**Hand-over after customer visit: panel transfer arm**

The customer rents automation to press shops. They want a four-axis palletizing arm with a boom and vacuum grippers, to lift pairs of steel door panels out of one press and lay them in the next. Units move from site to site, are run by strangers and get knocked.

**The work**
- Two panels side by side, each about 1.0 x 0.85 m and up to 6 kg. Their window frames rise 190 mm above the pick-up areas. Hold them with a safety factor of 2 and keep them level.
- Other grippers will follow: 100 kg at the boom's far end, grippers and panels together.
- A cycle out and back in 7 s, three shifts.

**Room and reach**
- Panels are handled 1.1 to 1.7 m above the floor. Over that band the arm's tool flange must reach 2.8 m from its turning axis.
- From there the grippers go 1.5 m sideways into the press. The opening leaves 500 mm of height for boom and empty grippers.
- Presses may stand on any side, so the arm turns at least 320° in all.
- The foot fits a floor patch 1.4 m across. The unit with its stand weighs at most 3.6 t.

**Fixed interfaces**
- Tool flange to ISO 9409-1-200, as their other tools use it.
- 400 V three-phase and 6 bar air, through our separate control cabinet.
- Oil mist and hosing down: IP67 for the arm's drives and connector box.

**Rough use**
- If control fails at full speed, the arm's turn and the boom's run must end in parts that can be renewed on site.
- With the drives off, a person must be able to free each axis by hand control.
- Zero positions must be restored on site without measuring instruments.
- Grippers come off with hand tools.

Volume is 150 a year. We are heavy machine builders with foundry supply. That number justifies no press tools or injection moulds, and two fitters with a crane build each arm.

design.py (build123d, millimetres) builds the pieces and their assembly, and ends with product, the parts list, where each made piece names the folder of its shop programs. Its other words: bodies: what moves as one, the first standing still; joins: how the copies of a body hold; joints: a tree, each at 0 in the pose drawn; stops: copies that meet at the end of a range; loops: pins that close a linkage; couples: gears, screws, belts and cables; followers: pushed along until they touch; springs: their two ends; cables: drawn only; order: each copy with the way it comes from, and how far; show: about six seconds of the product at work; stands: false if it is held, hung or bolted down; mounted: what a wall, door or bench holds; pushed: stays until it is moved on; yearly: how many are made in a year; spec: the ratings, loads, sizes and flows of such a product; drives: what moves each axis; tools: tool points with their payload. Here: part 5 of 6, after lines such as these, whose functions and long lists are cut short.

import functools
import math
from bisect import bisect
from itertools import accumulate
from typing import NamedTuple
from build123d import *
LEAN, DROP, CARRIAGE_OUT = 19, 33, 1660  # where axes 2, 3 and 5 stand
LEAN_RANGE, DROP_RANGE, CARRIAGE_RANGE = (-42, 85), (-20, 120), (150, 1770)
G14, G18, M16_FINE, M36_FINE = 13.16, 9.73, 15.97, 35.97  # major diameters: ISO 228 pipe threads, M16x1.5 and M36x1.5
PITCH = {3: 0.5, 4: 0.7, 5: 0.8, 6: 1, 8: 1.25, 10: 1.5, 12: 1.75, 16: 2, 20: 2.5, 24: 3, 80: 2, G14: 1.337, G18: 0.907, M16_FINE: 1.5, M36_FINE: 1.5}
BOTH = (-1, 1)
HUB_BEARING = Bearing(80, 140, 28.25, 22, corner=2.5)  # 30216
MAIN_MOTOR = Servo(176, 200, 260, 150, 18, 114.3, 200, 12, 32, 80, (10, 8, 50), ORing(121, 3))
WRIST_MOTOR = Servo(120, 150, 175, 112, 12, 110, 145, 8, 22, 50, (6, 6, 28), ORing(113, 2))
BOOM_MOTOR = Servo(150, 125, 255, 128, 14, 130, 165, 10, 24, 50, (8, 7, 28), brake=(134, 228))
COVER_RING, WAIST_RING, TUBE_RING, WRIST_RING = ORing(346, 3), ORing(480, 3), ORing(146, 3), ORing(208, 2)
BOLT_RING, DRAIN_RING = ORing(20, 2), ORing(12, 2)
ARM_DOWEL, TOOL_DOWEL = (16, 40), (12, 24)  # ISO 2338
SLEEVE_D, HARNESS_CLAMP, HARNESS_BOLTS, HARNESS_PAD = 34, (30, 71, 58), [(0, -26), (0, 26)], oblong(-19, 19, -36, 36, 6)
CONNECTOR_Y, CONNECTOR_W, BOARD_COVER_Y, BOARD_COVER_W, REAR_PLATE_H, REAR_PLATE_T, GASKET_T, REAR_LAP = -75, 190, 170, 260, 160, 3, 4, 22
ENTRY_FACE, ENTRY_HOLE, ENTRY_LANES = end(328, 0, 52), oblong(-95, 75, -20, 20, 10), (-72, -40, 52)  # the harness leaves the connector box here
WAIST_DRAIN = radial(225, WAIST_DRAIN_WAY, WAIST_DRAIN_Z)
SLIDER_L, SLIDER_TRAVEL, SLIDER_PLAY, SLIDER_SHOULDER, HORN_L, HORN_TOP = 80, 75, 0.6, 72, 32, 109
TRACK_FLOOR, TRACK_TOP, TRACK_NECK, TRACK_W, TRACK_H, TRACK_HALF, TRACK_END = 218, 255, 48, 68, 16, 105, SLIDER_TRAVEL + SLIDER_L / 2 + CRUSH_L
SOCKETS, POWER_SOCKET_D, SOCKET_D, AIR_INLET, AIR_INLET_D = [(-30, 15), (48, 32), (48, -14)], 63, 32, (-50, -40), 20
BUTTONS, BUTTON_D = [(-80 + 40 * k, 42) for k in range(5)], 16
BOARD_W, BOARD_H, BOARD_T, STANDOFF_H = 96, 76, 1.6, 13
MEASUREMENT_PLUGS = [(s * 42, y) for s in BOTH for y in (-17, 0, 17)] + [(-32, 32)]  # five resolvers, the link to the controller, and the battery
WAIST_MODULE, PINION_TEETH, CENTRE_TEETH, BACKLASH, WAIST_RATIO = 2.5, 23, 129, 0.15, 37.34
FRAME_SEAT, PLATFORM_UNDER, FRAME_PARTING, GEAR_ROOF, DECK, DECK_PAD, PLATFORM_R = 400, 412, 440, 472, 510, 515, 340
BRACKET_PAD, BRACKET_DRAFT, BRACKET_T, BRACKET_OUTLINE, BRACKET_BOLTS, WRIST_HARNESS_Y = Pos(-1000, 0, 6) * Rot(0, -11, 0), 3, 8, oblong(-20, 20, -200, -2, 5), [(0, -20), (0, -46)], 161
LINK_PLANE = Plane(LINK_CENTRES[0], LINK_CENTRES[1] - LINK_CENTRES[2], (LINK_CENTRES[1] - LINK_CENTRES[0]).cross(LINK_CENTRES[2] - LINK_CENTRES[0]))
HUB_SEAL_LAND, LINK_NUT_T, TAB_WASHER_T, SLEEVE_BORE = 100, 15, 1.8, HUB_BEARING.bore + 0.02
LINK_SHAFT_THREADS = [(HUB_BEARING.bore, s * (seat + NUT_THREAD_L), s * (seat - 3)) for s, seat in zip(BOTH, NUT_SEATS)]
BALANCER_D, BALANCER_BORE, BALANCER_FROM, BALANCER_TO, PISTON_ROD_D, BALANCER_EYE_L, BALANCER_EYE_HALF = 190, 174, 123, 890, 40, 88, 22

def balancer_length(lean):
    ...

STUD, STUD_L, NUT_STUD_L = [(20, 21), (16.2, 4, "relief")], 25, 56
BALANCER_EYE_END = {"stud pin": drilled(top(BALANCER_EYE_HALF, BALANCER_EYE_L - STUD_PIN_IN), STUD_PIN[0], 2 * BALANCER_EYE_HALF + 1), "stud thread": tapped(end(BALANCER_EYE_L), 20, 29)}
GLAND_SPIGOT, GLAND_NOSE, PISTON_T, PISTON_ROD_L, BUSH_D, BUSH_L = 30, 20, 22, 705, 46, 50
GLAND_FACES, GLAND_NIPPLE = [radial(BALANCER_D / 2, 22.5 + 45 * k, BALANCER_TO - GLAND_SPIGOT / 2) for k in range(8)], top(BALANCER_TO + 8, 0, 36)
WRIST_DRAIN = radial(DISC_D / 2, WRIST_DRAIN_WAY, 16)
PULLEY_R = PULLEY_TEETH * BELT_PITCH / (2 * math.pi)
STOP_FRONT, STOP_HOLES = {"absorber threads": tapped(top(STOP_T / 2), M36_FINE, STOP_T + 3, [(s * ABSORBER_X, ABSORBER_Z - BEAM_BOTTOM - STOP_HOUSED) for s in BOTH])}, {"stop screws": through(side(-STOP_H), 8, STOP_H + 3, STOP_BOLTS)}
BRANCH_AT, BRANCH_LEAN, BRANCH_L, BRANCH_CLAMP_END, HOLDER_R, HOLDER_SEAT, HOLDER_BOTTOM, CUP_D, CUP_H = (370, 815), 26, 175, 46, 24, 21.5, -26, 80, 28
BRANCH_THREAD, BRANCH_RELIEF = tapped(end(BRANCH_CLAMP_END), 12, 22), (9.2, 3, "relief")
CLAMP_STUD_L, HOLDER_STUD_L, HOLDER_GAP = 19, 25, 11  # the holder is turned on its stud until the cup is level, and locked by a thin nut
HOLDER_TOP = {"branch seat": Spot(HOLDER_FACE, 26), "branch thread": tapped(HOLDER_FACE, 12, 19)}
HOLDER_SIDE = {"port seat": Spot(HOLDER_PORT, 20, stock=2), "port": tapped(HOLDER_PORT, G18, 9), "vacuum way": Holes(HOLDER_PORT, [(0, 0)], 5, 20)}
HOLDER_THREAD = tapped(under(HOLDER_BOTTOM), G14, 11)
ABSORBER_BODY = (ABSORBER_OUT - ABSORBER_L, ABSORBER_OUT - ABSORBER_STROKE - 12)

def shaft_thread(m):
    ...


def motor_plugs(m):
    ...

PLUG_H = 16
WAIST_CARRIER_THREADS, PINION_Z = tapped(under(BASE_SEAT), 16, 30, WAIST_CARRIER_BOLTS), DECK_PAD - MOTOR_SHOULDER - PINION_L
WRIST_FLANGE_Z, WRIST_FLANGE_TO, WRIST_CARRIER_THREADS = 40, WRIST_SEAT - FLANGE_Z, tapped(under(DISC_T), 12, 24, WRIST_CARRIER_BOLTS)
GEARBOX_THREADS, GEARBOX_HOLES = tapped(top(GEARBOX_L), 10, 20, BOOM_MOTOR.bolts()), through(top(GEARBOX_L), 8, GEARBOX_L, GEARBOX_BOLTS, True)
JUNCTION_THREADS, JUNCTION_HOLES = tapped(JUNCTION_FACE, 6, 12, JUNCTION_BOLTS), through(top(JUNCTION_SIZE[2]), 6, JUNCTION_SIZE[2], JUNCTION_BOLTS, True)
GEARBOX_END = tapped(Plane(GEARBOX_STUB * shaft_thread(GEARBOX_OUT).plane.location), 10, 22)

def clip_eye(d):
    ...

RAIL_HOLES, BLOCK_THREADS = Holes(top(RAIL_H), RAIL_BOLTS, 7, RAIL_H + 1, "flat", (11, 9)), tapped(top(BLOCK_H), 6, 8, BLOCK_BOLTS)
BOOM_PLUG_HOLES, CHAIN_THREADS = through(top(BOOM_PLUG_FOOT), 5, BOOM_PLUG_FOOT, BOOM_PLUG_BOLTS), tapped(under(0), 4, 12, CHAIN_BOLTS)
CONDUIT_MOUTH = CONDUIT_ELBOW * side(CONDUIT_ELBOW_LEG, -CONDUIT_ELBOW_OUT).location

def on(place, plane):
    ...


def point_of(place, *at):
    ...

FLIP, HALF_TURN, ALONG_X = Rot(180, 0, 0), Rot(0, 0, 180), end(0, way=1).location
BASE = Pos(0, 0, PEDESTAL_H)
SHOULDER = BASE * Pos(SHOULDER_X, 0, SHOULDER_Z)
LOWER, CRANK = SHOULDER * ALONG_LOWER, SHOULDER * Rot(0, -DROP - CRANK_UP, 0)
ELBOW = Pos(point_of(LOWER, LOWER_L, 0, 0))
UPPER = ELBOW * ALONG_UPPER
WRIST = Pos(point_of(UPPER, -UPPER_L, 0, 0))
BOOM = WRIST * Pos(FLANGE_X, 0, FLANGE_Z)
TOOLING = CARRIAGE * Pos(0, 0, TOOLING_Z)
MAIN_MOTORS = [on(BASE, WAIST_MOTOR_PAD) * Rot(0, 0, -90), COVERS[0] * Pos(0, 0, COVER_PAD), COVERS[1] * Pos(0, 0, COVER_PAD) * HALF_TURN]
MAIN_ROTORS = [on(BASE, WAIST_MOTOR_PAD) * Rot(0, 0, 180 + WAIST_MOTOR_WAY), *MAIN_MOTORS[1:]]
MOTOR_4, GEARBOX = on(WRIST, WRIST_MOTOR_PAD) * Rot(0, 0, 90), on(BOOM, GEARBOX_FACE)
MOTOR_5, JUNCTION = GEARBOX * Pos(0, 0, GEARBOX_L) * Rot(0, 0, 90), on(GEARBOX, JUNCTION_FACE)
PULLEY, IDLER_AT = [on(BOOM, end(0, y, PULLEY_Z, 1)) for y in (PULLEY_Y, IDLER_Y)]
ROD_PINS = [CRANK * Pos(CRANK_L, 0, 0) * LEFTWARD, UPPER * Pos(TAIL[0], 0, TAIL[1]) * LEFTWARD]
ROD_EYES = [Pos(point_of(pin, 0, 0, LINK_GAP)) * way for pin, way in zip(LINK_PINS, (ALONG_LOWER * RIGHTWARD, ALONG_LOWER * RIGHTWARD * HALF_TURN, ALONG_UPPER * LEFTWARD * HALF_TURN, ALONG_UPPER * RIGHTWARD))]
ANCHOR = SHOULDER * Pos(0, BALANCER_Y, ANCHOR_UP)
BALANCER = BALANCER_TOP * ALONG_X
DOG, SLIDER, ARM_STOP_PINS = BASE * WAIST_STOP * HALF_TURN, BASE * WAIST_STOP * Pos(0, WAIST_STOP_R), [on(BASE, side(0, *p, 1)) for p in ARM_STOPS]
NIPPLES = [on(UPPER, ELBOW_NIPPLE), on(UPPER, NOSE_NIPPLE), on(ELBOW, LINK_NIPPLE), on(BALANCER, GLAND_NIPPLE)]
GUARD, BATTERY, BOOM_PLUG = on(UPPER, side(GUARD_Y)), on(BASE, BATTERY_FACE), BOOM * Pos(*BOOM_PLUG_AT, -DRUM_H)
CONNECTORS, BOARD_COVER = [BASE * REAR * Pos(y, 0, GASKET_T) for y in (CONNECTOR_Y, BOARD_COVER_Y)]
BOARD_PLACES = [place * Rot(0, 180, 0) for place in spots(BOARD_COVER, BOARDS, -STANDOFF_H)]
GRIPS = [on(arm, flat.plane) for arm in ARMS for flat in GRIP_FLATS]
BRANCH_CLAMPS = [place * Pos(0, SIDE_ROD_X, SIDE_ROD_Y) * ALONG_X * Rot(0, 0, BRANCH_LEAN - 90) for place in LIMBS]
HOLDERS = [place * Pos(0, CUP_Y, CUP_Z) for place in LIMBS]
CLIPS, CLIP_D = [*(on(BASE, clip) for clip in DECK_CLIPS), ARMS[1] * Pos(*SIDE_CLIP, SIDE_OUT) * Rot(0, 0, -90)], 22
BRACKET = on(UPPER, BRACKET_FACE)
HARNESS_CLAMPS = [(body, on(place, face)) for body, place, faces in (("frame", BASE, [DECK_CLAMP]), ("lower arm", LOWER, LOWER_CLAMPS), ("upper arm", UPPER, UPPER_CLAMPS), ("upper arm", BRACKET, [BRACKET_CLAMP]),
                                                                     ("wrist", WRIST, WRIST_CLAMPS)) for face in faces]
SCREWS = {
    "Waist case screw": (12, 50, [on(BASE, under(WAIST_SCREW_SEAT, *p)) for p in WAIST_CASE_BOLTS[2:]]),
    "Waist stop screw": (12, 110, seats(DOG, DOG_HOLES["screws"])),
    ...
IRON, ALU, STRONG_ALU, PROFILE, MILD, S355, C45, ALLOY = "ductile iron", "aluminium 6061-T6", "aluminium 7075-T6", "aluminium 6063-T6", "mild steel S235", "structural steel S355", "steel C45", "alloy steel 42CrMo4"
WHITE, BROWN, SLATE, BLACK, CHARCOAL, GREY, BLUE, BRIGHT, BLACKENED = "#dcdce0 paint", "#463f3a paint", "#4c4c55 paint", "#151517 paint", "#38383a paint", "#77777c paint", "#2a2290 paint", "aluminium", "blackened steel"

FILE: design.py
MADE = {
    (MILD, BROWN): ["Pedestal foot", "Pedestal tube", "Pedestal top"],
    (MILD, WHITE): ["Crush tube", "Harness bracket"],
    (IRON, WHITE): ["Base", "Frame", "Shoulder cover", "Lower arm", "Crank", "Drive rod", "Upper arm", "Elbow link", "Wrist housing"],
    ("cast iron", WHITE): ["Counterweight"],
    (S355, WHITE): ["Rod eye", "Lower rod", "Upper rod", "Rod spigot", "Balancer eye", "Balancer head", "Balancer tube", "Balancer gland"],
    (S355, BLACKENED): ["Cable tube", "Piston"],
    (C45, WHITE): ["Pin washer", "Eye washer", "Rod thimble", "Wrist thimble", "Turning disc"],
    (C45, BLACKENED): ["Crank journal", "Idler axle", "Wrist spacer", "Elbow spacer", "Hub spacer"],
    ("stainless steel 304", "stainless steel"): ["Elbow shim"],
    (C45, "chrome"): ["Piston rod"],
    (ALLOY, WHITE): ["Link shaft", "Elbow sleeve", "Rod pin", "Wrist pin", "Stop dog"],
    (ALLOY, BLACKENED): ["Link pin", "Anchor pin", "Arm stop pin", "Stop slider"],
    ("case-hardening steel 16MnCr5", "steel"): ["Waist pinion"],
    ("spring steel", BLACKENED): ["Outer spring", "Inner spring"],
    ("steel DC01", CHARCOAL): ["Connector plate"],
    ("steel DC01", WHITE): ["Board cover", "Arm cover"],
    (ALU, WHITE): ["Button guard"],
    ("acetal (POM)", "white plastic"): ["Spring guide"],
    ("foam", "black rubber"): ["Connector gasket", "Cover gasket"],  # closed-cell
    ("FR4", "green plastic"): ["Measurement board", "Brake board"],
    ("aluminium 5052-H32", SLATE): ["Arm guard"],
    ("aluminium 5052-H32", BRIGHT): ["Belt cover"],
    (PROFILE, CHARCOAL): ["Beam", "Hose tray", "Tow arm"],
    (PROFILE, GREY): ["Crossarm", "Side rod"],
    (ALU, CHARCOAL): ["Adapter drum", "Adapter plate", "End plate", "Stop block", "Carriage side", "Carriage floor", "Yoke"],
    (ALU, BRIGHT): ["Idler", "Belt saddle", "Belt clamp", "Coupling socket", "Coupling spigot", "Branch clamp"],
    (STRONG_ALU, BRIGHT): ["Branch"],
    (ALU, BLUE): ["Cup holder"],
}


def thread(male, d, z0, z1, pitch=0):
    return {"male": male, "d": d, "pitch": pitch or PITCH[d], "from": [0, 0, z0], "to": [0, 0, z1]}


def threads_of(holes):
    return [{"male": False, "d": holes.d, "pitch": PITCH[holes.d], "from": a.position, "to": b.position} for a, b in zip(holes.places(), holes.places(-holes.depth))]


def bought(name, material, finish, grams, threads=(), **words):
    return {"bought": name, "material": material, "finish": finish, "grams": grams, **({"threads": threads} if threads else {}), **words}


MOTOR_PARTS = ("case", "stator", "brake", "resolver", "rotor")


def servo(name, m, sold_as, finish, *grams):
    looks = (("aluminium", finish), ("steel and copper", "copper"), ("steel", BLACKENED), ("steel and copper", "steel"), ("steel", "steel"))
    return {f"{name} {part}": bought(sold_as, *look, g, threads_of(shaft_thread(m)) if part == "rotor" else ()) for part, look, g in zip(MOTOR_PARTS, looks, grams)}


def rings(name, sold_as, outer, inner):
    return {f"{name} {part}": bought(sold_as, "bearing steel 100Cr6", "ground steel", g) for part, g in (("outer", outer), ("inner", inner))}


WAIST_REDUCER, ARM_REDUCER = "hollow cycloidal reducer size 500C with centre gear, 37.34:1, 4900 N m", "two-stage cycloidal reducer size 700N, 235:1, 7000 N m"
WRIST_REDUCER, BOOM_GEARBOX = "cycloidal reducer size 240 with roller output bearing, 153:1, 1620 N m, tilting moment 5700 N m", "planetary gearbox size 140, 7:1, 300 N m, radial load 11 kN"
RAIL_UNIT, CUP_UNIT = "profile rail and carriage 25, standard, 2100 long, 26.5 kN", "bell suction cup 80 mm, nitrile, G1/4 male with sealing ring, 230 N"
PLATED = [f"{name} screw" for name in ("Cover", "Main motor", "Wrist motor", "Elbow", "Washer", "Thimble", "Pin head", "Guard", "Rear plate", "Earth", "Weight", "Clip", "Button guard", "Arm cover", "Service box", "Link pin", "Harness", "Bracket")]
PIECES = {
    **{name: {"folder": name.lower().replace(" ", "_"), "material": material, "finish": finish} for (material, finish), names in MADE.items() for name in names},
    **{name: {"bought": f"ISO4762 M{d}x{length}", **({"finish": "zinc steel"} if name in PLATED else {})} for name, (d, length, _) in SCREWS.items()},
    "Base bolt": {"bought": "ISO4017 M24x150"}, "Gland screw": {"bought": "ISO7380 M10x25", "finish": "zinc steel"}, "Piston nut": {"bought": "ISO7040 M24"}, "Coupling screw": {"bought": "ISO4026 M20x20", "finish": BLACKENED},
    **{name: {"bought": f"ISO2338 {d}x{length}"} for name, (d, length) in (("Tool dowel", TOOL_DOWEL), ("Arm dowel", ARM_DOWEL))},
    "Holder nut": {"bought": "ISO4035 M12", "finish": "zinc steel"}, **{name: {"bought": "ISO4032 M6", "finish": "zinc steel"} for name in ("Earth nut", "Service box nut")},
    **servo("Main motor", MAIN_MOTOR, "AC servomotor 400 V 5.5 kW, 35 N m, 88 N m peak, 3500 rpm at most, with resolver, thermistor, shaft seal and 24 V brake", WHITE, 5700, 11800, 3200, 400, 7400),
    **servo("Wrist motor", WRIST_MOTOR, "AC servomotor 400 V 3 kW, 9.55 N m, 28.6 N m peak, with resolver, thermistor, shaft seal and 24 V brake", WHITE, 2000, 4400, 1300, 250, 2700),
    **servo("Boom motor", BOOM_MOTOR, "AC servomotor 400 V 6.7 kW, 16 N m at 4000 rpm, 48 N m peak, with resolver, thermistor and 24 V brake", BLACK, 3300, 6500, 1800, 300, 4100),
    "Waist reducer case": bought(WAIST_REDUCER, "steel", WHITE, 72000),
    "Waist reducer carrier": bought(WAIST_REDUCER, "steel", "steel", 82000, threads_of(WAIST_CARRIER_THREADS)),
    "Waist centre gear": bought(WAIST_REDUCER, "steel", "steel", 18000),
    "Arm reducer case": bought(ARM_REDUCER, "steel", BLACKENED, 42000),
    "Arm reducer carrier": bought(ARM_REDUCER, "steel", "steel", 52000),
    "Arm input gear": bought(ARM_REDUCER, "steel", "steel", 1300),
    "Wrist reducer case": bought(WRIST_REDUCER, "steel", WHITE, 14000),
    "Wrist reducer carrier": bought(WRIST_REDUCER, "steel", "steel", 16500, threads_of(WRIST_CARRIER_THREADS)),
    "Wrist input gear": bought(WRIST_REDUCER, "steel", "steel", 540),
    "Gearbox case": bought(BOOM_GEARBOX, "aluminium and steel", BLACK, 5200, threads_of(GEARBOX_THREADS) + threads_of(JUNCTION_THREADS)),
    "Gearbox output": bought(BOOM_GEARBOX, "steel", "steel", 2000, threads_of(GEARBOX_END)),
    "Gearbox sun": bought(BOOM_GEARBOX, "steel", "steel", 320),
    **rings("Elbow bearing", "taper roller bearing 32016, 80 x 125 x 29", 380, 890),
    **rings("Hub bearing", "taper roller bearing 30216, 80 x 140 x 28.25", 540, 1060),
    **rings("Wrist bearing", "taper roller bearing 30210, 50 x 90 x 21.75", 180, 360),
    **rings("Rod bearing", "sealed spherical roller bearing 22210, 50 x 90 x 28", 270, 430),
    **rings("Link bearing", "sealed spherical roller bearing 22206, 30 x 62 x 25", 130, 210),
    **rings("Crank bearing", "sealed ball bearing 61852, 260 x 320 x 28", 1900, 2900),
    **rings("Gear bearing", "ball bearing 61828, 140 x 175 x 18", 360, 500),
    **rings("Idler bearing", "sealed ball bearing 6205, 25 x 52 x 15", 55, 75),
    "Main key": bought("parallel key DIN 6885 A 10 x 8 x 50", C45, "steel", 30),
    "Wrist key": bought("parallel key DIN 6885 A 6 x 6 x 28", C45, "steel", 8),
    "Boom key": bought("parallel key DIN 6885 A 8 x 7 x 28", C45, "steel", 12),
    "Rod circlip": bought("bore circlip DIN 472 90 x 3", "spring steel", BLACKENED, 38, flexible=True),
    "Link circlip": bought("bore circlip DIN 472 62 x 2", "spring steel", BLACKENED, 14, flexible=True),
    "Link nut": bought("slotted round nut DIN 981 KM16, M80x2", C45, "zinc steel", 400, [thread(False, HUB_BEARING.bore, 0, LINK_NUT_T)]),
    "Tab washer": bought("tab washer DIN 5406 MB16", "steel", "zinc steel", 46),
    "Link cap": bought("sealing end cap 140 x 10", "rubber NBR", "black rubber", 140),
    "Hub seal": bought("shaft seal DIN 3760 100 x 140 x 12", "rubber NBR", "black rubber", 120),
    "Waist seal": bought("shaft seal DIN 3760 120 x 150 x 12", "rubber NBR", "black rubber", 110),
    "Elbow seal": bought("shaft seal DIN 3760 100 x 125 x 12", "rubber NBR", "black rubber", 75),
    "Wrist seal": bought("shaft seal DIN 3760 60 x 90 x 8", "rubber NBR", "black rubber", 40),
    **{f"{name} O-ring": bought(f"O-ring {size.bore} x {size.cord}", "rubber NBR", "black rubber", grams) for name, size, grams in
       (("Cover", COVER_RING, 10), ("Waist", WAIST_RING, 24), ("Tube", TUBE_RING, 4), ("Wrist", WRIST_RING, 2.5), ("Flange", MAIN_MOTOR.ring, 3.5), ("Wrist flange", WRIST_MOTOR.ring, 1.4),
        ("Carrier", BOLT_RING, 0.3), ("Drain", DRAIN_RING, 0.2))},
    "Guide bush": bought("hardened bush DIN 179 A 26 x 35 x 20", "steel", "ground steel", 65),
    "Stud pin": bought("slotted spring pin ISO 8752 6 x 40", "spring steel", BLACKENED, 5.5),
    "Crush tube pin": bought("slotted spring pin ISO 8752 10 x 100", "spring steel", BLACKENED, 39),
    "Guide band": bought("piston guide band 15 x 1.5, bronze-filled PTFE, 534 long", "PTFE", "#5a4636 plastic", 37, flexible=True),
    "Grease nipple": bought("grease nipple DIN 71412 A R1/8", "steel", "zinc steel", 6, [thread(True, G18, 0, -5.5)]),
    "Drain plug": bought("taper screw plug DIN 906 R1/4", "steel", "zinc steel", 9, [thread(True, G14, 0, -10)]),

    "Stop sleeve": bought("polyurethane tube 45 x 70 x 60, 90 Shore A", "rubber", "#bcbcc0 rubber", 140),
    "Shock absorber": bought("hydraulic shock absorber M36x1.5, stroke 50, 1000 J, to 5 m/s", "steel", BLACKENED, 850, [thread(True, M36_FINE, *ABSORBER_BODY)]),
    "Absorber nut": bought("hex lock nut M36x1.5, 46 across flats, 10 high", "steel", BLACKENED, 60, [thread(False, M36_FINE, 0, 10)]),
    "Chain bracket": bought("end bracket with strain relief, of an energy chain 28 x 20, bend radius 60, 1100 long", "PA6-GF30", "black plastic", 25, threads_of(CHAIN_THREADS)),
    "Battery": bought("primary lithium battery pack 10.8 V 17 Ah, with protection diode, fuse, lead and plug", "PVC", "black plastic", 380),
    "Service box": bought("empty die-cast box 125 x 100 x 45 with lid, for the user's fittings", "aluminium", CHARCOAL, 560),
    "Boom connector": bought("heavy-duty connector size 10B, housing, hood and conduit elbow, IP65: 3 poles and earth 690 V 40 A, 17 poles 160 V 10 A, air coupling", "aluminium", CHARCOAL, 820),
    "Stud seal": bought("bonded seal M6, 6.7 x 11 x 1, nitrile, 400 bar", "steel", "zinc steel", 0.5),
    "Plate spacer": bought("round spacer 6.4 x 10 x 4", "steel", "zinc steel", 1.5),
    "Earth terminal": bought("crimp ring terminal M6, serrated, 4-6 mm2", "copper", "tin", 2),
    "Entry grommet": bought("split multi-cable entry grommet 170 x 40, IP67", "rubber NBR", "black rubber", 180),
    "Gland bush": bought("sintered bronze bush 40 x 46 x 50", "sintered bronze", "bronze", 140),
    "Oil plug": bought("screw plug DIN 908 G1/4 with captive seal", "steel", "zinc steel", 14, [thread(True, G14, 0, -11)]),
    "Buffer": bought("polyurethane buffer 40 x 20 with M8 stud, 90 Shore A", "rubber", "#bcbcc0 rubber", 55, [thread(True, 8, 0, -20)]),
    "Power socket": bought("circular panel connector M63, IP67, 600 V: 12 poles and earth of 73 A, 16 poles of 22 A", "brass", "nickel", 520, [thread(True, POWER_SOCKET_D, 0, -24, 1.5)]),
    "Power socket nut": bought("hex lock nut M63x1.5, 70 across flats, 6 high", "brass", "nickel", 56, [thread(False, POWER_SOCKET_D, 0, 6, 1.5)]),
    "Signal socket": bought("circular panel connector M32, IP67, 19 poles, 60 V 7 A", "brass", "nickel", 100, [thread(True, SOCKET_D, 0, -24, 1.5)]),
    "Socket nut": bought("hex lock nut M32x1.5, 36 across flats, 4 high", "brass", "nickel", 10, [thread(False, SOCKET_D, 0, 4, 1.5)]),
    "Air inlet": bought("bulkhead push-in fitting M20x1.5 for 12 mm hose", "brass", "nickel", 45, [thread(True, AIR_INLET_D, 0, -24, 1.5)]),
    "Air inlet nut": bought("hex lock nut M20x1.5, 24 across flats, 3 high", "brass", "nickel", 5, [thread(False, AIR_INLET_D, 0, 3, 1.5)]),
    "Brake button": bought("panel push button 16 mm, IP67, 24 V 3 A", "stainless steel 304", "black plastic", 16, [thread(True, BUTTON_D, 0, -24, 1)]),
    "Button nut": bought("hex lock nut M16x1, 19 across flats, 2.5 high", "brass", "nickel", 2, [thread(False, BUTTON_D, 0, 2.5, 1)]),
    "Standoff": bought("blind self-clinching standoff M3 x 16 for a 5.4 hole", "steel", "zinc steel", 2.5, [thread(False, 3, STANDOFF_H, STANDOFF_H - 8)]),
    "Valve block": bought("valve terminal with fieldbus node and pressure switch, 24 V 12 W", "aluminium", CHARCOAL, 1400),
    "Junction box": bought("die-cast junction box 146 x 110 x 70, IP67, with terminals and three M23 outlets, 600 V 35 A", "aluminium", CHARCOAL, 950),
    "Harness clamp": bought("hose clamp DIN 3015-1, group 5, 33.7, pair of smooth halves", "PA6", "#b4b4b8 plastic", 36),
    "Cable clip": bought("rubber-lined clip DIN 3016, 22 x 20", "steel", "zinc steel", 28),
    "Grommet": bought("split cable grommet 17 for a 25 mm hole", "rubber NBR", "black rubber", 16),
    "Ejector": bought("compact vacuum ejector with valves and vacuum switch, 24 V 5 W, 4.5 bar, 200 l/min", "aluminium", BLACK, 650),
    "Rail": bought(RAIL_UNIT, "bearing steel", BLACKENED, 6740),
    "Rail block": bought(RAIL_UNIT, "bearing steel", "ground steel", 510, threads_of(BLOCK_THREADS)),
    "Drive pulley": bought("timing pulley AT10, 48 teeth, 50 mm belt, with steel hub, bore 32, keyway", "aluminium and steel", BRIGHT, 3100),
    "Belt": bought("timing belt AT10, 50 wide, open length 4780, steel cords", "rubber", "black rubber", 1400, flexible=True),
    "Index plunger": bought("short index plunger M16x1.5, pin 8, travel 8", "steel", "black plastic", 60, [thread(True, M16_FINE, 0, -12)]),
    "Rod plug": bought("ribbed tube plug 30 x 3", "LDPE", "black plastic", 5),
    "Hose fitting": bought("vacuum flow check valve G1/8 with sealing ring, for any position, with push-in end for 6 mm hose", "brass", "nickel", 20, [thread(True, G18, 0, -6)]),
    "Cup fitting": bought(CUP_UNIT, "brass", "nickel", 28, [thread(True, G14, 0, 9.5)]),
    "Cup": bought(CUP_UNIT, "rubber NBR", "#b4b0cc rubber", 35, flexible=True),
    "Right door": bought("pressed inner door panel, right: the work", "steel DC01", "zinc steel", 5500, prop=True),
    "Left door": bought("pressed inner door panel, left: the work", "steel DC01", "zinc steel", 5500, prop=True),
}
HEAD_THREAD, ROD_THREADS = (20, BALANCER_EYE_L - STUD_L, BALANCER_EYE_L - 4), [(24, -NUT_STUD_L, -12), (20, PISTON_ROD_L + STUD_L, PISTON_ROD_L + 4)]
BRANCH_THREADS = [(12, -CLAMP_STUD_L, -3), (12, BRANCH_L + HOLDER_STUD_L, BRANCH_L + 3)]
for piece, male in (("Balancer head", [HEAD_THREAD]), ("Piston rod", ROD_THREADS), ("Branch", BRANCH_THREADS), ("Link shaft", LINK_SHAFT_THREADS)):
    PIECES[piece]["threads"] = [thread(True, *t) for t in male]
for piece, female in (("Balancer eye", [BALANCER_EYE_END["stud thread"]]), ("Branch clamp", [BRANCH_THREAD]), ("Cup holder", [HOLDER_TOP["branch thread"], HOLDER_SIDE["port"], HOLDER_THREAD]),
                      ("Stop block", [STOP_FRONT["absorber threads"]])):
    PIECES[piece]["threads"] = [t for holes in female for t in threads_of(holes)]


# ---------------------------------------------------------------- bodies and joins
def c(*words):
    """Copies: "Yoke-2" is one, "Yoke-1..4" a run, and a bare name is all the screws of that name, or the only copy."""
    names = []
    for word in words:
        name, _, run = word.rpartition("-") if word[-1].isdigit() else (word, "", f"1..{len(SCREWS[word][2]) if word in SCREWS else 1}")
        first, _, last = run.partition("..")
        names += [word] if word[0] == "@" else [f"{name}-{k}" for k in range(int(first), int(last or first) + 1)]
    return names


def motor(name, k=1, parts=MOTOR_PARTS):
    return [f"{name} motor {part}-{k}" for part in parts]


def bearing(name, k=1):
    return f"{name} bearing outer-{k}", f"{name} bearing inner-{k}"


FIXED = MOTOR_PARTS[:4]
BODIES = {
    "base": c("Base"),
    "frame": c("Frame", "Waist reducer case", "Waist case screw", "Gear bearing outer", "Waist seal", *(n for k in (1, 2, 3) for n in motor("Main", k, FIXED)), "Main motor screw", "Arm reducer case-1..2", "Cover O-ring-1..2",
               "Shoulder cover-1..2", "Cover screw", "Oil plug-1..6", "Buffer-1..2", "Waist O-ring", "Flange O-ring-1..3", "Harness clamp-1", "Harness screw-1..2", "Cable clip-1..2", "Clip screw-1..2",
               "Link pin-1", "Link bearing inner-1", "Pin washer-1", "Washer screw-1", "Anchor pin", "Rod bearing inner-4", "Eye washer-2", "Washer screw-8",
               "Ear pin screw", "Stop dog", "Waist stop screw", "Arm stop pin-1..2", "Stop sleeve-1..2"),
    "lower arm": c("Lower arm", "Arm reducer carrier-1", "Arm carrier screw-1..12", "Carrier O-ring-1..12", "Crank bearing outer", "Buffer-3..4", "Link shaft", "Elbow sleeve-1..2", "Elbow screw", "Elbow bearing inner-1..2",
                   "Elbow spacer", "Hub spacer", "Tab washer-1..2", "Link nut-1..2", "Harness clamp-2..4", "Harness screw-3..8",
                   "Elbow shim-1..2", "Rod bearing inner-3", "Eye washer-1", "Washer screw-7", "Hub bearing inner-1..2", "Arm dowel-1..2", "Arm cover", "Arm cover screw"),
    "crank": c("Crank", "Crank journal", "Journal screw", "Crank bearing inner", "Arm reducer carrier-2", "Arm carrier screw-13..24", "Carrier O-ring-13..24", "Counterweight", "Weight screw", "Rod pin-1", "Rod thimble-1", "Thimble screw-1",
               "Pin head screw-1..4", "Rod bearing inner-1", "Arm dowel-3..6"),
    "drive rod": c("Drive rod", "Rod bearing outer-1..2", "Rod circlip-1..2"),
    "upper arm": c("Upper arm", "Arm guard", "Guard screw", "Elbow bearing outer-1..2", "Elbow seal-1..2", "Wrist bearing outer-1..2", "Wrist seal-1..2", "Rod pin-2", "Rod thimble-2", "Thimble screw-2",
                   "Pin head screw-5..8", "Rod bearing inner-2", "Grease nipple-1..2", "Service box", "Service box screw", "Service box nut-1..4",
                   "Harness bracket", "Bracket screw", "Harness clamp-5..7", "Harness screw-9..14"),
    "elbow link": c("Elbow link", "Hub bearing outer-1..2", "Hub seal", "Link cap", "Grease nipple-3", "Link pin-2..3", "Link pin screw-1..2", "Link bearing inner-2..3", "Pin washer-2..3", "Washer screw-2..3"),
    "lower rod": c("Lower rod", "Rod eye-1..2", "Rod spigot-1..2", "Link bearing outer-1..2", "Link circlip-1..2"),
    "upper rod": c("Upper rod", "Rod eye-3..4", "Link bearing outer-3..4", "Link circlip-3..4"),
    "balancer": c("Balancer tube", "Balancer head", "Balancer gland", "Gland screw-1..8", "Gland bush", "Balancer eye-1", "Rod bearing outer-3", "Rod circlip-3", "Outer spring", "Inner spring", "Stud pin-1", "Grease nipple-4"),
    "piston": c("Piston rod", "Piston", "Piston nut", "Guide band", "Spring guide", "Stud pin-2", "Balancer eye-2", "Rod bearing outer-4", "Rod circlip-4"),
    "wrist": c("Wrist housing", "Wrist pin", "Wrist thimble", "Thimble screw-3", "Pin head screw-9..12", "Wrist bearing inner-1..2", *motor("Wrist", 1, FIXED), "Wrist motor screw", "Wrist reducer case", "Wrist case screw",
               "Wrist spacer", "Wrist O-ring", "Wrist flange O-ring", "Oil plug-7", "Grommet", "Link pin-4", "Link pin screw-3", "Link bearing inner-4", "Pin washer-4", "Washer screw-4", "Harness clamp-8..9", "Harness screw-15..18"),
    "boom": c("Beam", "Wrist reducer carrier", "Turning disc", "Disc screw", "Tool dowel-1..5", "Adapter drum", "Adapter plate", "Tool screw", "Adapter screw", "Valve block", "Valve screw", "Belt cover", "Belt cover screw",
              "End plate-1..2", "End plate screw", "Tension screw", "Stop block-1..2", "Stop screw", "Shock absorber-1..4", "Absorber nut-1..4", "Rail-1..2", "Rail screw", "Gearbox case", "Gearbox screw", *motor("Boom", 1, FIXED), "Boom motor screw",
              "Junction box", "Junction screw", "Hose tray", "Tray screw", "Belt", "Idler axle", "Idler bearing inner-1..2", "Drain plug-2", "Drain O-ring-2", "Boom connector", "Boom connector screw", "Chain bracket-1", "Chain screw-1..2"),
    "carriage": c("Carriage floor", "Carriage side-1..2", "Rail block-1..4", "Block screw", "Floor screw", "Belt saddle", "Belt clamp", "Belt clamp screw", "Ejector-1..2", "Ejector screw", "Coupling socket-1..2", "Socket screw",
                  "Index plunger-1..2", "Coupling spigot-1..2", "Spigot screw", "Yoke-1..4", "Crossarm-1..2", "Crossarm screw", "Yoke pinch screw", "Side rod-1..4", "Rod plug-1..4", "Branch clamp-1..8", "Branch pinch screw",
                  "Branch-1..8", "Holder nut-1..8", "Cup holder-1..8", "Hose fitting-1..8", "Cup fitting-1..8", "Cup-1..8", "Cable clip-3", "Clip screw-3", "Tow arm", "Tow arm screw", "Chain bracket-2", "Chain screw-3..4",
                  "Coupling screw-1..4", "Right door", "Left door"),
    "centre gear": c("Waist centre gear", "Gear bearing inner"),
    "rotor 1": c("Main motor rotor-1", "Main key-1", "Waist pinion", "Pin washer-5", "Washer screw-5"),
    "rotor 2": c("Main motor rotor-2", "Main key-2", "Arm input gear-1", "Input gear screw-1"),
    "rotor 3": c("Main motor rotor-3", "Main key-3", "Arm input gear-2", "Input gear screw-2"),
    "rotor 4": c("Wrist motor rotor", "Wrist key", "Wrist input gear", "Wrist gear screw"),
    "rotor 5": c("Boom motor rotor", "Boom key", "Gearbox sun"),
    "pulley": c("Gearbox output", "Main key-4", "Drive pulley", "Pin washer-6", "Washer screw-6"),
    "idler": c("Idler", "Idler bearing outer-1..2"),
    "stop slider": c("Stop slider"),
}


def joined(how, *pairs):
    """Each copy of the first word with the one copy of the second, or with its like number."""
    return [[a, b, how] for many, other in pairs for a, b in zip(c(many), c(other) * len(c(many)))]


JOINS = [
    # MAG welds: full butt welds on both levelling rods, which fuse eye, collar and rod; fillets on the pedestal and the balancer
    *joined("weld", ("Pedestal foot", "Pedestal tube"), ("Pedestal top", "Pedestal tube"), ("Rod spigot-1..2", "Rod eye-1..2"), ("Rod spigot-1..2", "Lower rod"), ("Rod eye-3..4", "Upper rod"), ("Balancer head", "Balancer tube")),
    *joined("press", ("Standoff-1..8", "Board cover"), ("Entry grommet", "Base"), ("Gear bearing inner", "Waist centre gear"), ("Waist seal", "Frame"), ("Anchor pin", "Frame"), ("Link pin-1", "Frame"),
            ("Link pin-2..3", "Elbow link"), ("Link pin-4", "Wrist housing"), ("Crank bearing inner", "Crank journal"), ("Rod bearing outer-1..2", "Drive rod"),
            ("Rod bearing outer-3..4", "Balancer eye-1..2"), ("Link bearing outer-1..4", "Rod eye-1..4"), ("Elbow bearing outer-1..2", "Upper arm"), ("Hub bearing outer-1..2", "Elbow link"),
            ("Elbow sleeve-2", "Link shaft"), ("Elbow seal-1..2", "Upper arm"), ("Hub seal", "Elbow link"), ("Link cap", "Elbow link"),
            ("Wrist bearing outer-1..2", "Upper arm"), ("Wrist seal-1..2", "Upper arm"), ("Gland bush", "Balancer gland"), ("Stud pin-1..2", "Balancer eye-1..2"),
            ("Guide bush-1..2", "Pedestal top"), ("Crush tube pin-1..2", "Base"), ("Crush tube pin-1..2", "Crush tube-1..2"), ("Arm stop pin-1..2", "Frame"), ("Stop sleeve-1..2", "Arm stop pin-1..2"),
            ("Arm dowel-1..2", "Arm reducer carrier-1"), ("Arm dowel-3..4", "Arm reducer carrier-2"), ("Arm dowel-5..6", "Crank"), ("Tool dowel-1", "Wrist reducer carrier"), ("Tool dowel-2", "Turning disc"),
            ("Tool dowel-3", "Adapter drum"), ("Tool dowel-4..5", "Beam"),
            ("Idler bearing outer-1..2", "Idler"), ("Idler bearing inner-1..2", "Idler axle"), ("Rod plug-1..4", "Side rod-1..4"), ("Grommet", "Wrist housing")),
    *joined("clamp", *((f"Side rod-{rods}", f"Yoke-{k}") for rods, k in (("1..2", 1), ("1..2", 2), ("3..4", 3), ("3..4", 4))), ("Branch clamp-1..4", "Side rod-1..2"), ("Branch clamp-5..8", "Side rod-3..4")),
]

# ---------------------------------------------------------------- motion
X, Y, Z = Vector(1, 0, 0), Vector(0, 1, 0), Vector(0, 0, 1)
ARM_RATIO, WRIST_RATIO, GEARBOX_RATIO = 235, 153, 7


def way_of(place, axis=Z):
    return point_of(place, *axis) - place.position


def hinge(name, fixed, moves, place, axis=-Y, **words):
    return {"name": name, "type": "hinge", "on": fixed, "moves": moves, "at": place.position, "axis": axis, **words}


JOINTS = [
    hinge("axis 1", "base", "frame", BASE * Pos(0, 0, 330), Z, range=[-180, 180]),
    # axes 2 and 3 limit each other: the controller keeps 26 to 160 degrees between the arms, as the counterweight nears the balancer; here each runs with the other at rest
    hinge("axis 2", "frame", "lower arm", SHOULDER, range=[a - LEAN for a in LEAN_RANGE], after={"axis 3": -14}),
    hinge("axis 3", "frame", "crank", SHOULDER, range=[a - DROP for a in DROP_RANGE], after={"axis 2": 36}),
    hinge("elbow", "lower arm", "upper arm", ELBOW),
    hinge("crank pin", "crank", "drive rod", ROD_PINS[0]),
    hinge("link hub", "lower arm", "elbow link", on(ELBOW, LINK_PLANE)),
    hinge("lower rod pin", "frame", "lower rod", ROD_EYES[0]),
    hinge("wrist pivot", "upper arm", "wrist", WRIST),
    hinge("upper rod pin", "elbow link", "upper rod", ROD_EYES[2]),
    hinge("balancer pin", "lower arm", "balancer", BALANCER),
    {"name": "balancer stroke", "type": "slide", "on": "balancer", "moves": "piston", "at": point_of(BALANCER, 0, 0, BALANCER_TO), "axis": way_of(BALANCER), "range": [balancer_length(a) - balancer_length(LEAN) for a in (0, LEAN_RANGE[1])]},
    # the bare flange's range; with boom and conduit on, the controller keeps to -200 to 20
    hinge("axis 4", "wrist", "boom", BOOM * Pos(0, 0, 80), Z, range=[-300, 300]),
    {"name": "axis 5", "type": "slide", "on": "boom", "moves": "carriage", "at": TOOLING.position, "axis": -Y, "range": [out - CARRIAGE_OUT for out in CARRIAGE_RANGE]},
    hinge("centre gear", "frame", "centre gear", BASE * Pos(0, 0, GEAR_ROOF), Z),
    hinge("rotor 1", "frame", "rotor 1", MAIN_MOTORS[0], Z),
    hinge("rotor 2", "frame", "rotor 2", MAIN_MOTORS[1]),
    hinge("rotor 3", "frame", "rotor 3", MAIN_MOTORS[2]),
    hinge("rotor 4", "wrist", "rotor 4", MOTOR_4, Z),
    hinge("pulley", "boom", "pulley", PULLEY, -X),
    hinge("idler", "boom", "idler", IDLER_AT, -X),
    hinge("rotor 5", "boom", "rotor 5", MOTOR_5, -X),
    {"name": "stop slider", "type": "slide", "on": "base", "moves": "stop slider", "at": point_of(SLIDER, 0, 0, TRACK_FLOOR + TRACK_H), "axis": way_of(SLIDER, X), "range": [-SLIDER_TRAVEL, SLIDER_TRAVEL]},
]
LOOPS = [{"between": pair, "at": place.position, "axis": -Y} for pair, place in ((["drive rod", "upper arm"], ROD_PINS[1]), (["lower rod", "elbow link"], ROD_EYES[1]), (["upper rod", "wrist"], ROD_EYES[3]), (["piston", "frame"], ANCHOR))]
COUPLES = [  # the carriage is clamped to the belt's lower run: 480 mm to a turn of the pulley
    {"follows": "centre gear", "drive": "axis 1", "ratio": -WAIST_RATIO, "between": c("Waist centre gear", "Waist reducer carrier"), "unit": True},
    {"follows": "rotor 1", "drive": "centre gear", "ratio": -CENTRE_TEETH / PINION_TEETH, "between": c("Waist pinion", "Waist centre gear")},
    {"follows": "rotor 2", "drive": "axis 2", "ratio": ARM_RATIO, "between": c("Arm input gear-1", "Arm reducer carrier-1"), "unit": True},
    {"follows": "rotor 3", "drive": "axis 3", "ratio": ARM_RATIO, "between": c("Arm input gear-2", "Arm reducer carrier-2"), "unit": True},
    {"follows": "rotor 4", "drive": "axis 4", "ratio": WRIST_RATIO, "between": c("Wrist input gear", "Wrist reducer carrier"), "unit": True},
    {"follows": "pulley", "drive": "axis 5", "ratio": math.degrees(1 / PULLEY_R), "between": c("Drive pulley", "Belt clamp"), "belt": "Belt-1"},
    {"follows": "idler", "drive": "pulley", "between": c("Idler", "Drive pulley"), "belt": "Belt-1"},
    {"follows": "rotor 5", "drive": "pulley", "ratio": GEARBOX_RATIO, "between": c("Gearbox sun", "Gearbox output"), "unit": True},
]
# Motor torque x ratio x 0.85 for the cycloidal reducers (0.8 at the wrist), x 0.95 for gearbox and belt, and no more than the reducer or the belt's teeth bear.
# With the payload, weight asks at most 10000 N m of axis 2, or 6500 with the balancer's help, and 3600 of axis 3; none of axes 4 and 5, as the wrist stays level.
# With the payload, a transfer of 6 s asks 1000 N rms of axis 5, and the boom's swing at 160 degrees a second pulls the carriage outward with 2100 N at the most.
DRIVES = [{"joint": f"axis {k + 1}", "by": motor(name, copy, ("stator", "rotor")), "rated": rated, "peak": peak, "speed": speed, "brake": True} for k, (name, copy, rated, peak, speed) in
          enumerate((("Main", 1, 4900, 12000, 85), ("Main", 2, 6990, 17500, 85), ("Main", 3, 6990, 17500, 85), ("Wrist", 1, 1160, 3500, 160), ("Boom", 1, 1390, 3300, 4500)))]


# ---------------------------------------------------------------- order of assembly
def put(way, travel, *words):
    return {"put": c(*words), "from": way, "travel": travel}


def sideways(first, way, *words):
    """Screws that come in from the side, and then go down their holes."""
    return {"put": c(*words), "path": [first, way * 500]}


def group(name, first, *steps):
    return {"group": name, "steps": [{"put": c(*first)}, *steps]}


def clipped(way, name, k):
    """A bearing goes into its eye, and its circlip after it."""
    return put(way, 60, *bearing(name, k)), put(way, 30, f"{name} circlip-{k}")


def sealed(way, name, k):
    return put(way, 60, *bearing(name, k)), put(way, 30, f"{name} seal-{k}")


def pinned(k, pin, sleeve, travel):
    return put(Y, travel, pin), put(Y, 40, f"Pin head screw-{4 * k - 3}..{4 * k}"), put(-Y, 80, sleeve), put(-Y, 80, f"Thimble screw-{k}")


def shoulder_drive(k, way):
    return (group(f"gear {k + 1}", [f"Arm reducer case-{k}", f"Arm reducer carrier-{k}"], put(-way, 50, f"Arm dowel-{2 * k - 1}..{2 * k}"), put(-way, 20, f"Carrier O-ring-{12 * k - 11}..{12 * k}")),
            {"put": [f"@gear {k + 1}"], "from": way, "travel": 180}, put(way, 180, f"Arm carrier screw-{12 * k - 11}..{12 * k}"), put(way, 20, f"Cover O-ring-{k}"), put(way, 80, f"Shoulder cover-{k}"),
            put(way, 100, f"Cover screw-{16 * k - 15}..{16 * k}"),
            group(f"drive {k + 1}", motor("Main", k + 1), put(-way, 100, f"Flange O-ring-{k + 1}"), put(way_of(MAIN_ROTORS[k], X), 20, f"Main key-{k + 1}"), put(-way, 90, f"Arm input gear-{k}"), put(-way, 70, f"Input gear screw-{k}")),
            {"put": [f"@drive {k + 1}"], "from": way, "travel": 150}, put(way, 60, f"Main motor screw-{4 * k + 1}..{4 * k + 4}"), put(way, 30, f"Oil plug-{2 * k + 1}..{2 * k + 2}"))


def suction_arm(k):
    along = way_of(BRANCH_CLAMPS[k - 1], X)
    return group(f"cup arm {'abcdefgh'[k - 1]}", [f"Branch clamp-{k}"], put(along, 30, f"Branch-{k}"), put(along, 30, f"Holder nut-{k}"), put(along, 30, f"Cup holder-{k}"), put(way_of(HOLDERS[k - 1], X), 20, f"Hose fitting-{k}"), put(-Z, 20, f"Cup fitting-{k}", f"Cup-{k}"))


def suction_frame(k, way, name):
    arms = range(4 * k - 3, 4 * k + 1)
    return (put(way, 30, f"Coupling socket-{k}"), put(way, 50, f"Socket screw-{6 * k - 5}..{6 * k}"), *(suction_arm(j) for j in arms),
            group(name, [f"Coupling spigot-{k}"], put(way, 30, f"Yoke-{2 * k - 1}"), put(way, 70, f"Spigot screw-{4 * k - 3}..{4 * k}"), put(way, 30, f"Crossarm-{k}"), put(-way, 60, f"Crossarm screw-{8 * k - 7}..{8 * k - 4}"),
                  put(way, 850, f"Side rod-{2 * k - 1}..{2 * k}"),
                  *(step for j in arms for step in (put(*((-way, 140) if (j - 1) % 4 < 2 else (way, 480)), f"@cup arm {'abcdefgh'[j - 1]}"), put(way_of(BRANCH_CLAMPS[j - 1], Y), 60, f"Branch pinch screw-{j}"))),
                  put(way, 250, f"Yoke-{2 * k}"), put(way, 60, f"Crossarm screw-{8 * k - 3}..{8 * k}"), put(Z, 60, f"Yoke pinch screw-{4 * k - 3}..{4 * k}"), put(way, 30, f"Rod plug-{2 * k - 1}..{2 * k}")),
            put(way, 130, f"@{name}"), put(Z, 40, f"Index plunger-{k}"), *(put(way_of(GRIPS[j - 1]), 30, f"Coupling screw-{j}") for j in (2 * k - 1, 2 * k)))


OUT, DOWN_BALANCER, UP_LOWER, UP_UPPER = way_of(CONNECTORS), way_of(BALANCER), way_of(LOWER, X), way_of(UPPER, X)
ORDER = [
    {"put": c("Pedestal foot")}, put(Z, 50, "Pedestal tube"), put(Z, 50, "Pedestal top"), put(Z, 30, "Guide bush-1..2"),
    group("centre gear", ["Waist centre gear"], put(Z, 30, *bearing("Gear"))),
    group("waist reducer", ["Waist reducer case", "Waist reducer carrier"], put(Z, 40, "@centre gear")),
    group("turntable", ["Frame"], put(-Y, 80, "Anchor pin"), put(Y, 60, "Link pin-1"), put(-Y, 200, "Ear pin screw"), put(Y, 160, "Arm stop pin-1..2"), put(-Y, 80, "Stop sleeve-1..2"),
          put(Z, 30, "Waist seal"), put(-Z, 20, "Waist O-ring"), put(-Z, 120, "@waist reducer"), put(-Z, 100, "Waist case screw", "Stop dog"), put(-Z, 130, "Waist stop screw")),
    group("waist", ["Base"], {"put": c("Stop slider"), "path": [way_of(SLIDER, X) * (TRACK_HALF + TRACK_END) / 2, Z * 100]}, put(Z, 80, "Crush tube-1..2"), put(way_of(SLIDER, Y), 120, "Crush tube pin-1..2"),
          put(WAIST_DRAIN.z_dir, 20, "Drain plug-1"), put(Z, 60, "Cable tube"), put(Z, 300, "Tube O-ring", "Drain O-ring-1"), put(Z, 300, "@turntable"), put(-Z, 300, "Waist carrier screw")),
    put(Z, 50, "@waist"), sideways(Z * 160, Y, "Base bolt-1..4"), sideways(Z * 160, -Y, "Base bolt-5..8"),
    *(put(Z, 30, name) for name in c("Harness clamp-1", "Harness screw-1..2", "Cable clip-1..2", "Clip screw-1..2")),
    group("waist drive", motor("Main", 1), put(-Z, 100, "Flange O-ring-1"), put(way_of(MAIN_ROTORS[0], X), 20, "Main key-1"), put(-Z, 90, "Waist pinion"), put(-Z, 20, "Pin washer-5"), put(-Z, 40, "Washer screw-5")),
    put(Z, 120, "@waist drive"), put(Z, 60, "Main motor screw-1..4"), put(Z, 30, "Oil plug-1..2", "Buffer-1..2"),
    group("journal", ["Crank journal"], put(-Y, 90, *bearing("Crank"))),
    group("arm and crank", ["Lower arm"], put(way_of(LOWER, -Z), 30, "Buffer-3..4", "Arm cover"), put(way_of(LOWER, -Z), 30, "Arm cover screw"), put(way_of(CRANK, X), 350, "Crank"), put(Y, 110, "@journal"), put(Y, 120, "Journal screw")),
    put(Z, 600, "@arm and crank"), *shoulder_drive(1, -Y), *shoulder_drive(2, Y),
    group("forearm", ["Upper arm"], *sealed(-Y, "Elbow", 1), *sealed(-Y, "Wrist", 1), put(Y, 170, "Elbow spacer", "Wrist spacer"), *sealed(Y, "Elbow", 2), *sealed(Y, "Wrist", 2),
          *(put(way_of(NIPPLES[k]), 20, f"Grease nipple-{k + 1}") for k in (0, 1))),
    group("through shaft", ["Link shaft"], put(Y, 300, "Elbow sleeve-2")),
    put(UP_LOWER, 250, "@forearm"), put(-Y, 20, "Elbow shim-1"), put(Y, 30, "Elbow shim-2"), put(Y, 480, "@through shaft"), put(Y, 60, "Elbow screw-11..20"),
    put(-Y, 220, "Elbow sleeve-1"), put(-Y, 100, "Tab washer-1"), put(-Y, 100, "Link nut-1"), put(-Y, 60, "Elbow screw-1..10"),
    group("push rod", ["Drive rod"], *clipped(-Y, "Rod", 1), *clipped(-Y, "Rod", 2)),
    put(way_of(CRANK, X), 250, "@push rod"), *pinned(1, "Rod pin-1", "Rod thimble-1", 130), *pinned(2, "Rod pin-2", "Rod thimble-2", 130),
    put(way_of(CRANK, X), 40, "Arm dowel-5..6"), put(way_of(CRANK, X), 100, "Counterweight"), sideways(way_of(CRANK, -X) * 80, Y, "Weight screw-1", "Weight screw-4"), sideways(way_of(CRANK, -X) * 80, -Y, "Weight screw-2..3"),
    group("wrist drive", motor("Wrist"), put(-Z, 70, "Wrist flange O-ring"), put(way_of(MOTOR_4, X), 20, "Wrist key"), put(-Z, 60, "Wrist input gear"), put(-Z, 80, "Wrist gear screw")),
    group("wrist reducer", ["Wrist reducer case", "Wrist reducer carrier"], put(-Z, 30, "Tool dowel-1")),
    group("tool flange", ["Turning disc"], put(-Z, 30, "Tool dowel-2"), put(WRIST_DRAIN.z_dir, 20, "Drain plug-2")),
    group("tilt housing", ["Wrist housing"], put(Y, 60, "Link pin-4", "Grommet"), put(-Y, 70, "Link pin screw-3"), put(-Z, 20, "Wrist O-ring"), put(-Z, 100, "@wrist reducer"), put(-Z, 60, "Wrist case screw"),
          put(-Z, 20, "Drain O-ring-2"), put(-Z, 30, "@tool flange"), put(-Z, 60, "Disc screw"), put(Z, 120, "@wrist drive"), put(Z, 40, "Wrist motor screw"), put(Z, 30, "Oil plug-7")),
    put(-UP_UPPER, 200, "@tilt housing"), *pinned(3, "Wrist pin", "Wrist thimble", 220),
    group("upper levelling rod", ["Upper rod"], put(UP_UPPER, 40, "Rod eye-3"), put(-UP_UPPER, 40, "Rod eye-4"), *clipped(-Y, "Link", 3), *clipped(Y, "Link", 4)),
    put(Y, 60, "@upper levelling rod"), put(Y, 20, "Pin washer-4"), put(Y, 40, "Washer screw-4"),
    group("triangle", ["Elbow link"], put(Y, 60, "Link pin-2"), put(-Y, 60, "Link pin-3", "Link pin screw-1"), put(Y, 60, "Link pin screw-2"), *sealed(-Y, "Hub", 1), put(-Z, 20, "Grease nipple-3")),
    put(Y, 180, "@triangle"), put(Y, 150, "Hub spacer"), put(Y, 70, *bearing("Hub", 2)), put(Y, 50, "Tab washer-2"), put(Y, 50, "Link nut-2"), put(Y, 30, "Link cap"), put(-Y, 20, "Pin washer-3"), put(-Y, 40, "Washer screw-3"),
    group("rod head", ["Rod eye-2"], put(-UP_LOWER, 40, "Rod spigot-2")),
    group("lower levelling rod", ["Rod eye-1"], put(UP_LOWER, 40, "Rod spigot-1"), put(UP_LOWER, 60, "Lower rod"), put(UP_LOWER, 60, "@rod head"), *clipped(Y, "Link", 1), *clipped(Y, "Link", 2)),
    put(Y, 60, "@lower levelling rod"), put(Y, 20, "Pin washer-1..2"), put(Y, 40, "Washer screw-1..2"),
    # the springs are closed under a press, and the lower eye is screwed on before it lets go;
    # the balancer goes on and off with the arm upright and a 4 mm fork between that eye and the gland; here in the working pose
    group("gland", ["Balancer gland"], put(-DOWN_BALANCER, 70, "Gland bush"), put(DOWN_BALANCER, 20, "Grease nipple-4")),
    group("spring pack", ["Piston rod"], put(-DOWN_BALANCER, 100, "Piston"), put(-DOWN_BALANCER, 50, "Piston nut"), {"put": c("Guide band"), "in_place": "wound"},
          *(put(DOWN_BALANCER, 750, name) for name in ("Spring guide", "Inner spring", "Outer spring")), put(DOWN_BALANCER, 130, "@gland"), put(DOWN_BALANCER, 40, "Balancer eye-2"), put(-Y, 50, "Stud pin-2")),
    group("spring cylinder", ["Balancer tube"], put(-DOWN_BALANCER, 30, "Balancer head"), put(-DOWN_BALANCER, 40, "Balancer eye-1"), put(-Y, 50, "Stud pin-1"), put(DOWN_BALANCER, 760, "@spring pack"),
          *(put(way_of(on(BALANCER, face)), 40, f"Gland screw-{k + 1}") for k, face in enumerate(GLAND_FACES)), *clipped(-Y, "Rod", 3), *clipped(-Y, "Rod", 4)),
    put(-Y, 80, "@spring cylinder"), put(-Y, 20, "Eye washer-1..2"), put(-Y, 40, "Washer screw-7..8"),
    group("guard", ["Arm guard"], put(-Y, 20, "Service box"), put(-Y, 70, "Service box screw"), put(Y, 20, "Service box nut-1..4")),
    put(-Y, 70, "@guard"), put(-Y, 30, "Guard screw"), put(way_of(BRACKET), 20, "Harness bracket"), put(way_of(BRACKET), 40, "Bracket screw"),
    *(put(way_of(place), 70, name) for k, (_, place) in enumerate(HARNESS_CLAMPS[1:], 2) for name in (f"Harness clamp-{k}", f"Harness screw-{2 * k - 1}..{2 * k}")),
    group("sockets", ["Connector plate"], put(OUT, 40, "Power socket", "Signal socket-1..2", "Air inlet"), put(-OUT, 40, "Power socket nut", "Socket nut-1..2", "Air inlet nut"),
          put(OUT, 20, "Stud seal"), put(OUT, 30, "Earth screw-2"), put(-OUT, 40, "Earth terminal-2"), put(-OUT, 40, "Earth nut")),
    group("boards", ["Board cover"], put(OUT, 30, "Standoff-1..8"), put(OUT, 40, "Brake button-1..5"), put(-OUT, 40, "Button nut-1..5"), put(-OUT, 20, "Measurement board", "Brake board"), put(-OUT, 20, "Board screw")),
    {"put": c("Entry grommet"), "path": [X * 150, Y * 180 + Z * 68, X * 400]}, put(X, 400, "Earth terminal"), put(X, 400, "Earth screw-1"),
    {"put": c("Battery"), "path": [X * 150, Z * 48, X * 400]}, put(X, 400, "Battery screw"),
    put(OUT, 20, "Connector gasket", "Cover gasket"), put(OUT, 20, "Plate spacer-1..12"), put(OUT, 50, "@sockets"), put(OUT, 50, "@boards"), put(OUT, 20, "Button guard"), put(OUT, 40, "Rear plate screw", "Button guard screw"),
    group("adapter", ["Adapter drum"], put(-Z, 30, "Tool dowel-3"), put(-Z, 30, "Adapter plate")),
    put(-Z, 40, "@adapter"), put(-Z, 150, "Tool screw"),
    group("return pulley", ["Idler"], put(X, 100, "Idler axle"), put(X, 90, *bearing("Idler", 1)), put(-X, 90, *bearing("Idler", 2))),
    group("gearbox", ["Gearbox case", "Gearbox output", "Gearbox sun"], put(Y, 20, "Main key-4")),
    group("boom drive", motor("Boom"), put(Z, 20, "Boom key")),
    *(group(name, [f"Stop block-{k}"], put(way, 190, f"Shock absorber-{2 * k - 1}..{2 * k}"), put(way, 70, f"Absorber nut-{2 * k - 1}..{2 * k}")) for name, k, way in (("tip stop", 1, -Y), ("heel stop", 2, Y))),
    *(group(name, [carrier], put(Z, 60, f"Chain bracket-{k}"), put(-Z, 20, f"Chain screw-{2 * k - 1}..{2 * k}")) for name, k, carrier in (("trough", 1, "Hose tray"), ("tow", 2, "Tow arm"))),
    group("linear axis", ["Beam"], put(Z, 30, "Tool dowel-4..5"), put(X, 50, "Rail-1"), put(X, 40, "Rail screw-1..35"), put(-X, 50, "Rail-2"), put(-X, 50, "@trough"), put(-X, 60, "Rail screw-36..70", "Tray screw"),
          put(-Y, 620, "Rail block-2..3"), put(-Y, 340, "Rail block-1", "Rail block-4"),
          put(Y, 200, "Drive pulley"), put(X, 130, "@gearbox"), put(X, 100, "Gearbox screw"), put(-X, 70, "Pin washer-6"), put(-X, 90, "Washer screw-6"), put(X, 70, "@boom drive"), put(X, 50, "Boom motor screw"),
          put(-Y, 180, "@return pulley"), put(-Z, 40, "Belt clamp"), {"put": c("Belt"), "in_place": "threaded"},
          put(-Y, 20, "End plate-1"), put(-Y, 40, "End plate screw-1..4"), put(-Y, 130, "Tension screw"), put(Y, 20, "End plate-2"), put(Y, 40, "End plate screw-5..8"),
          put(X, 30, "Carriage side-1"), put(X, 40, "Block screw-1..8"), put(-X, 30, "Carriage side-2"), put(-X, 40, "Block screw-9..16"), put(-Z, 40, "Belt saddle"), put(-Z, 30, "Carriage floor"),
          put(-Z, 70, "Floor screw", "Belt clamp screw"), put(-Z, 20, "Ejector-1..2"), put(-Z, 20, "@tip stop"), put(-Z, 20, "@heel stop"), put(-Z, 90, "Ejector screw", "Stop screw"),
          put(-X, 80, "@tow"), put(-X, 20, "Cable clip-3"), put(-X, 30, "Tow arm screw", "Clip screw-3"), put(Z, 20, "Belt cover", "Junction box"), put(Z, 90, "Belt cover screw", "Junction screw")),
    put(-Z, 50, "@linear axis"), put(Z, 60, "Adapter screw"), put(Z, 20, "Valve block", "Boom connector"), put(Z, 50, "Valve screw", "Boom connector screw"),
    *suction_frame(1, X, "right frame"), *suction_frame(2, -X, "left frame"),
    put(-Z, 300, "Right door", "Left door"),
]


# ---------------------------------------------------------------- harness; up the far side of the arms
def via(body, place, *points):
    return [(body, point_of(place, *p), None) for p in points]


def port(body, place, way, *at):
    """A cable's end on a plug that looks along z; way: 1 where it leaves, -1 where it arrives."""
    return [(body, point_of(place, *at), way_of(place) * way)]


def tangents(stations):
    steps = [(b[1] - a[1]).normalized() for a, b in zip(stations, stations[1:])]
    return [(a + b).normalized() if given is None else given for (_, _, given), a, b in zip(stations, steps[:1] + steps, steps + steps[-1:])]


def laid(stations, u, v):
    """The way of the cable that lies at (u, v) in a bundle."""
    out, across = [], Y
    for (body, point, _), way in zip(stations, tangents(stations)):
        across = (across - way * across.dot(way)).normalized()
        out.append((body, point + across * u + way.cross(across) * v, way))
    return out


def cable(d, finish, *runs):
    stations = [station for run in runs for station in run]
    return {"d": d, "finish": finish, "through": [[body, point, way] for (body, point, _), way in zip(stations, tangents(stations))]}


def plug(body, place, m, k):
    return port(body, on(place, motor_plugs(m)[k]), -1, 0, 0, PLUG_H)


def through_the_entry(lane):
    return [station for z in (20, -40) for station in port("base", on(BASE, ENTRY_FACE), -1, lane, 0, z)]


def through_the_clip(k):
    return [("frame", point_of(CLIPS[k], x, *clip_eye(CLIP_D)[1:]), way_of(CLIPS[k], X)) for x in (-11, 11)]

def through_the_clamps(first, last):
    return [(body, point_of(place, s * HARNESS_CLAMP[0] / 2, 0, HARNESS_CLAMP[2] / 2), way_of(place, X)) for body, place in HARNESS_CLAMPS[first - 1:last] for s in BOTH]


def up_the_waist(x, y, lane=0):
    """From the connector box through its grommet, and up the cable tube, where it twists."""
    return (via("base", BASE, (470, lane, 70)) + through_the_entry(lane) + via("base", BASE, (210, lane, 52), (x + 60, y, 90), (x, y, 195), (x, y, 260))
            + via("frame", BASE, (x, y, 480), (x, y, 525)))


EARTH, SHEATH, SIGNAL, HOSE, CONDUIT = "#8fb82a plastic", "#b4b4b8 rubber", "#c8c8cc rubber", "#9a9aa4 plastic", "#2c2a28 plastic"
POWER_IN, LINK_IN, BUS_IN, AIR_IN = [port("base", CONNECTORS * Pos(*p) * FLIP, 1, 0, 0, 24 - REAR_PLATE_T) for p in (*SOCKETS, AIR_INLET)]
RESOLVER_OUT = [port("base", BOARD_PLACES[0], 1, *p, BOARD_T + 8) for p in MEASUREMENT_PLUGS[:5]]
TO_MOTORS = [up_the_waist(12, -32, ENTRY_LANES[0]) + via("frame", BASE, (0, -50, 590), (-65, -95, 615), (-88, -140, 655)),
             up_the_waist(-28, -24, ENTRY_LANES[1]) + via("frame", BASE, (-36, -65, 570), (-48, -130, 546)) + through_the_clip(0) + via("frame", BASE, (-115, -280, 530), (-220, -370, 560), (-292, -470, 610)),
             up_the_waist(18, 30, ENTRY_LANES[2]) + via("frame", BASE, (45, 65, 572), (82, 135, 550)) + through_the_clip(1) + via("frame", BASE, (35, 272, 530), (-150, 350, 545), (-292, 470, 610))]
# Each joint has a free loop from clamp to clamp, which over the joint's whole range is never taut, and bends to no less than 100:
# 1095 long round the shoulder, 740 beside the elbow, 550 across the wrist's pivot, and 950 round axis 4
TO_THE_DECK = up_the_waist(0, 0) + via("frame", BASE, (-50, 0, 582), (-130, 0, 560))
UP_THE_ARMS = (through_the_clamps(1, 1) + via("frame", BASE, (-427, 0, 549), (-588, 0, 630)) + via("lower arm", LOWER, (97, 0, 352), (261, 0, 275), (412, 0, 172)) + through_the_clamps(2, 4)
               + via("upper arm", UPPER, (-97, 126, 166), (-134, 122, 279), (-249, 119, 303), (-354, 116, 240)) + through_the_clamps(5, 6) + via("upper arm", UPPER, (-825, 134, 68)) + through_the_clamps(7, 7)
               + via("upper arm", UPPER, (-1225, WRIST_HARNESS_Y, -22)) + through_the_clamps(8, 8))
ROUND_THE_WRIST = via("wrist", WRIST, (-260, 181, -97))  # between the two sleeves, where motor 4's leads turn off
TO_THE_BOOM = (through_the_clamps(9, 9) + via("wrist", WRIST, (-335, 402, -127), (-470, 430, -186)) + via("boom", BOOM, (-287, 322, 17), (-299, 167, 2), (-270, 12, 2))
               + port("boom", BOOM_PLUG * CONDUIT_MOUTH, -1, 0, 0, 0))
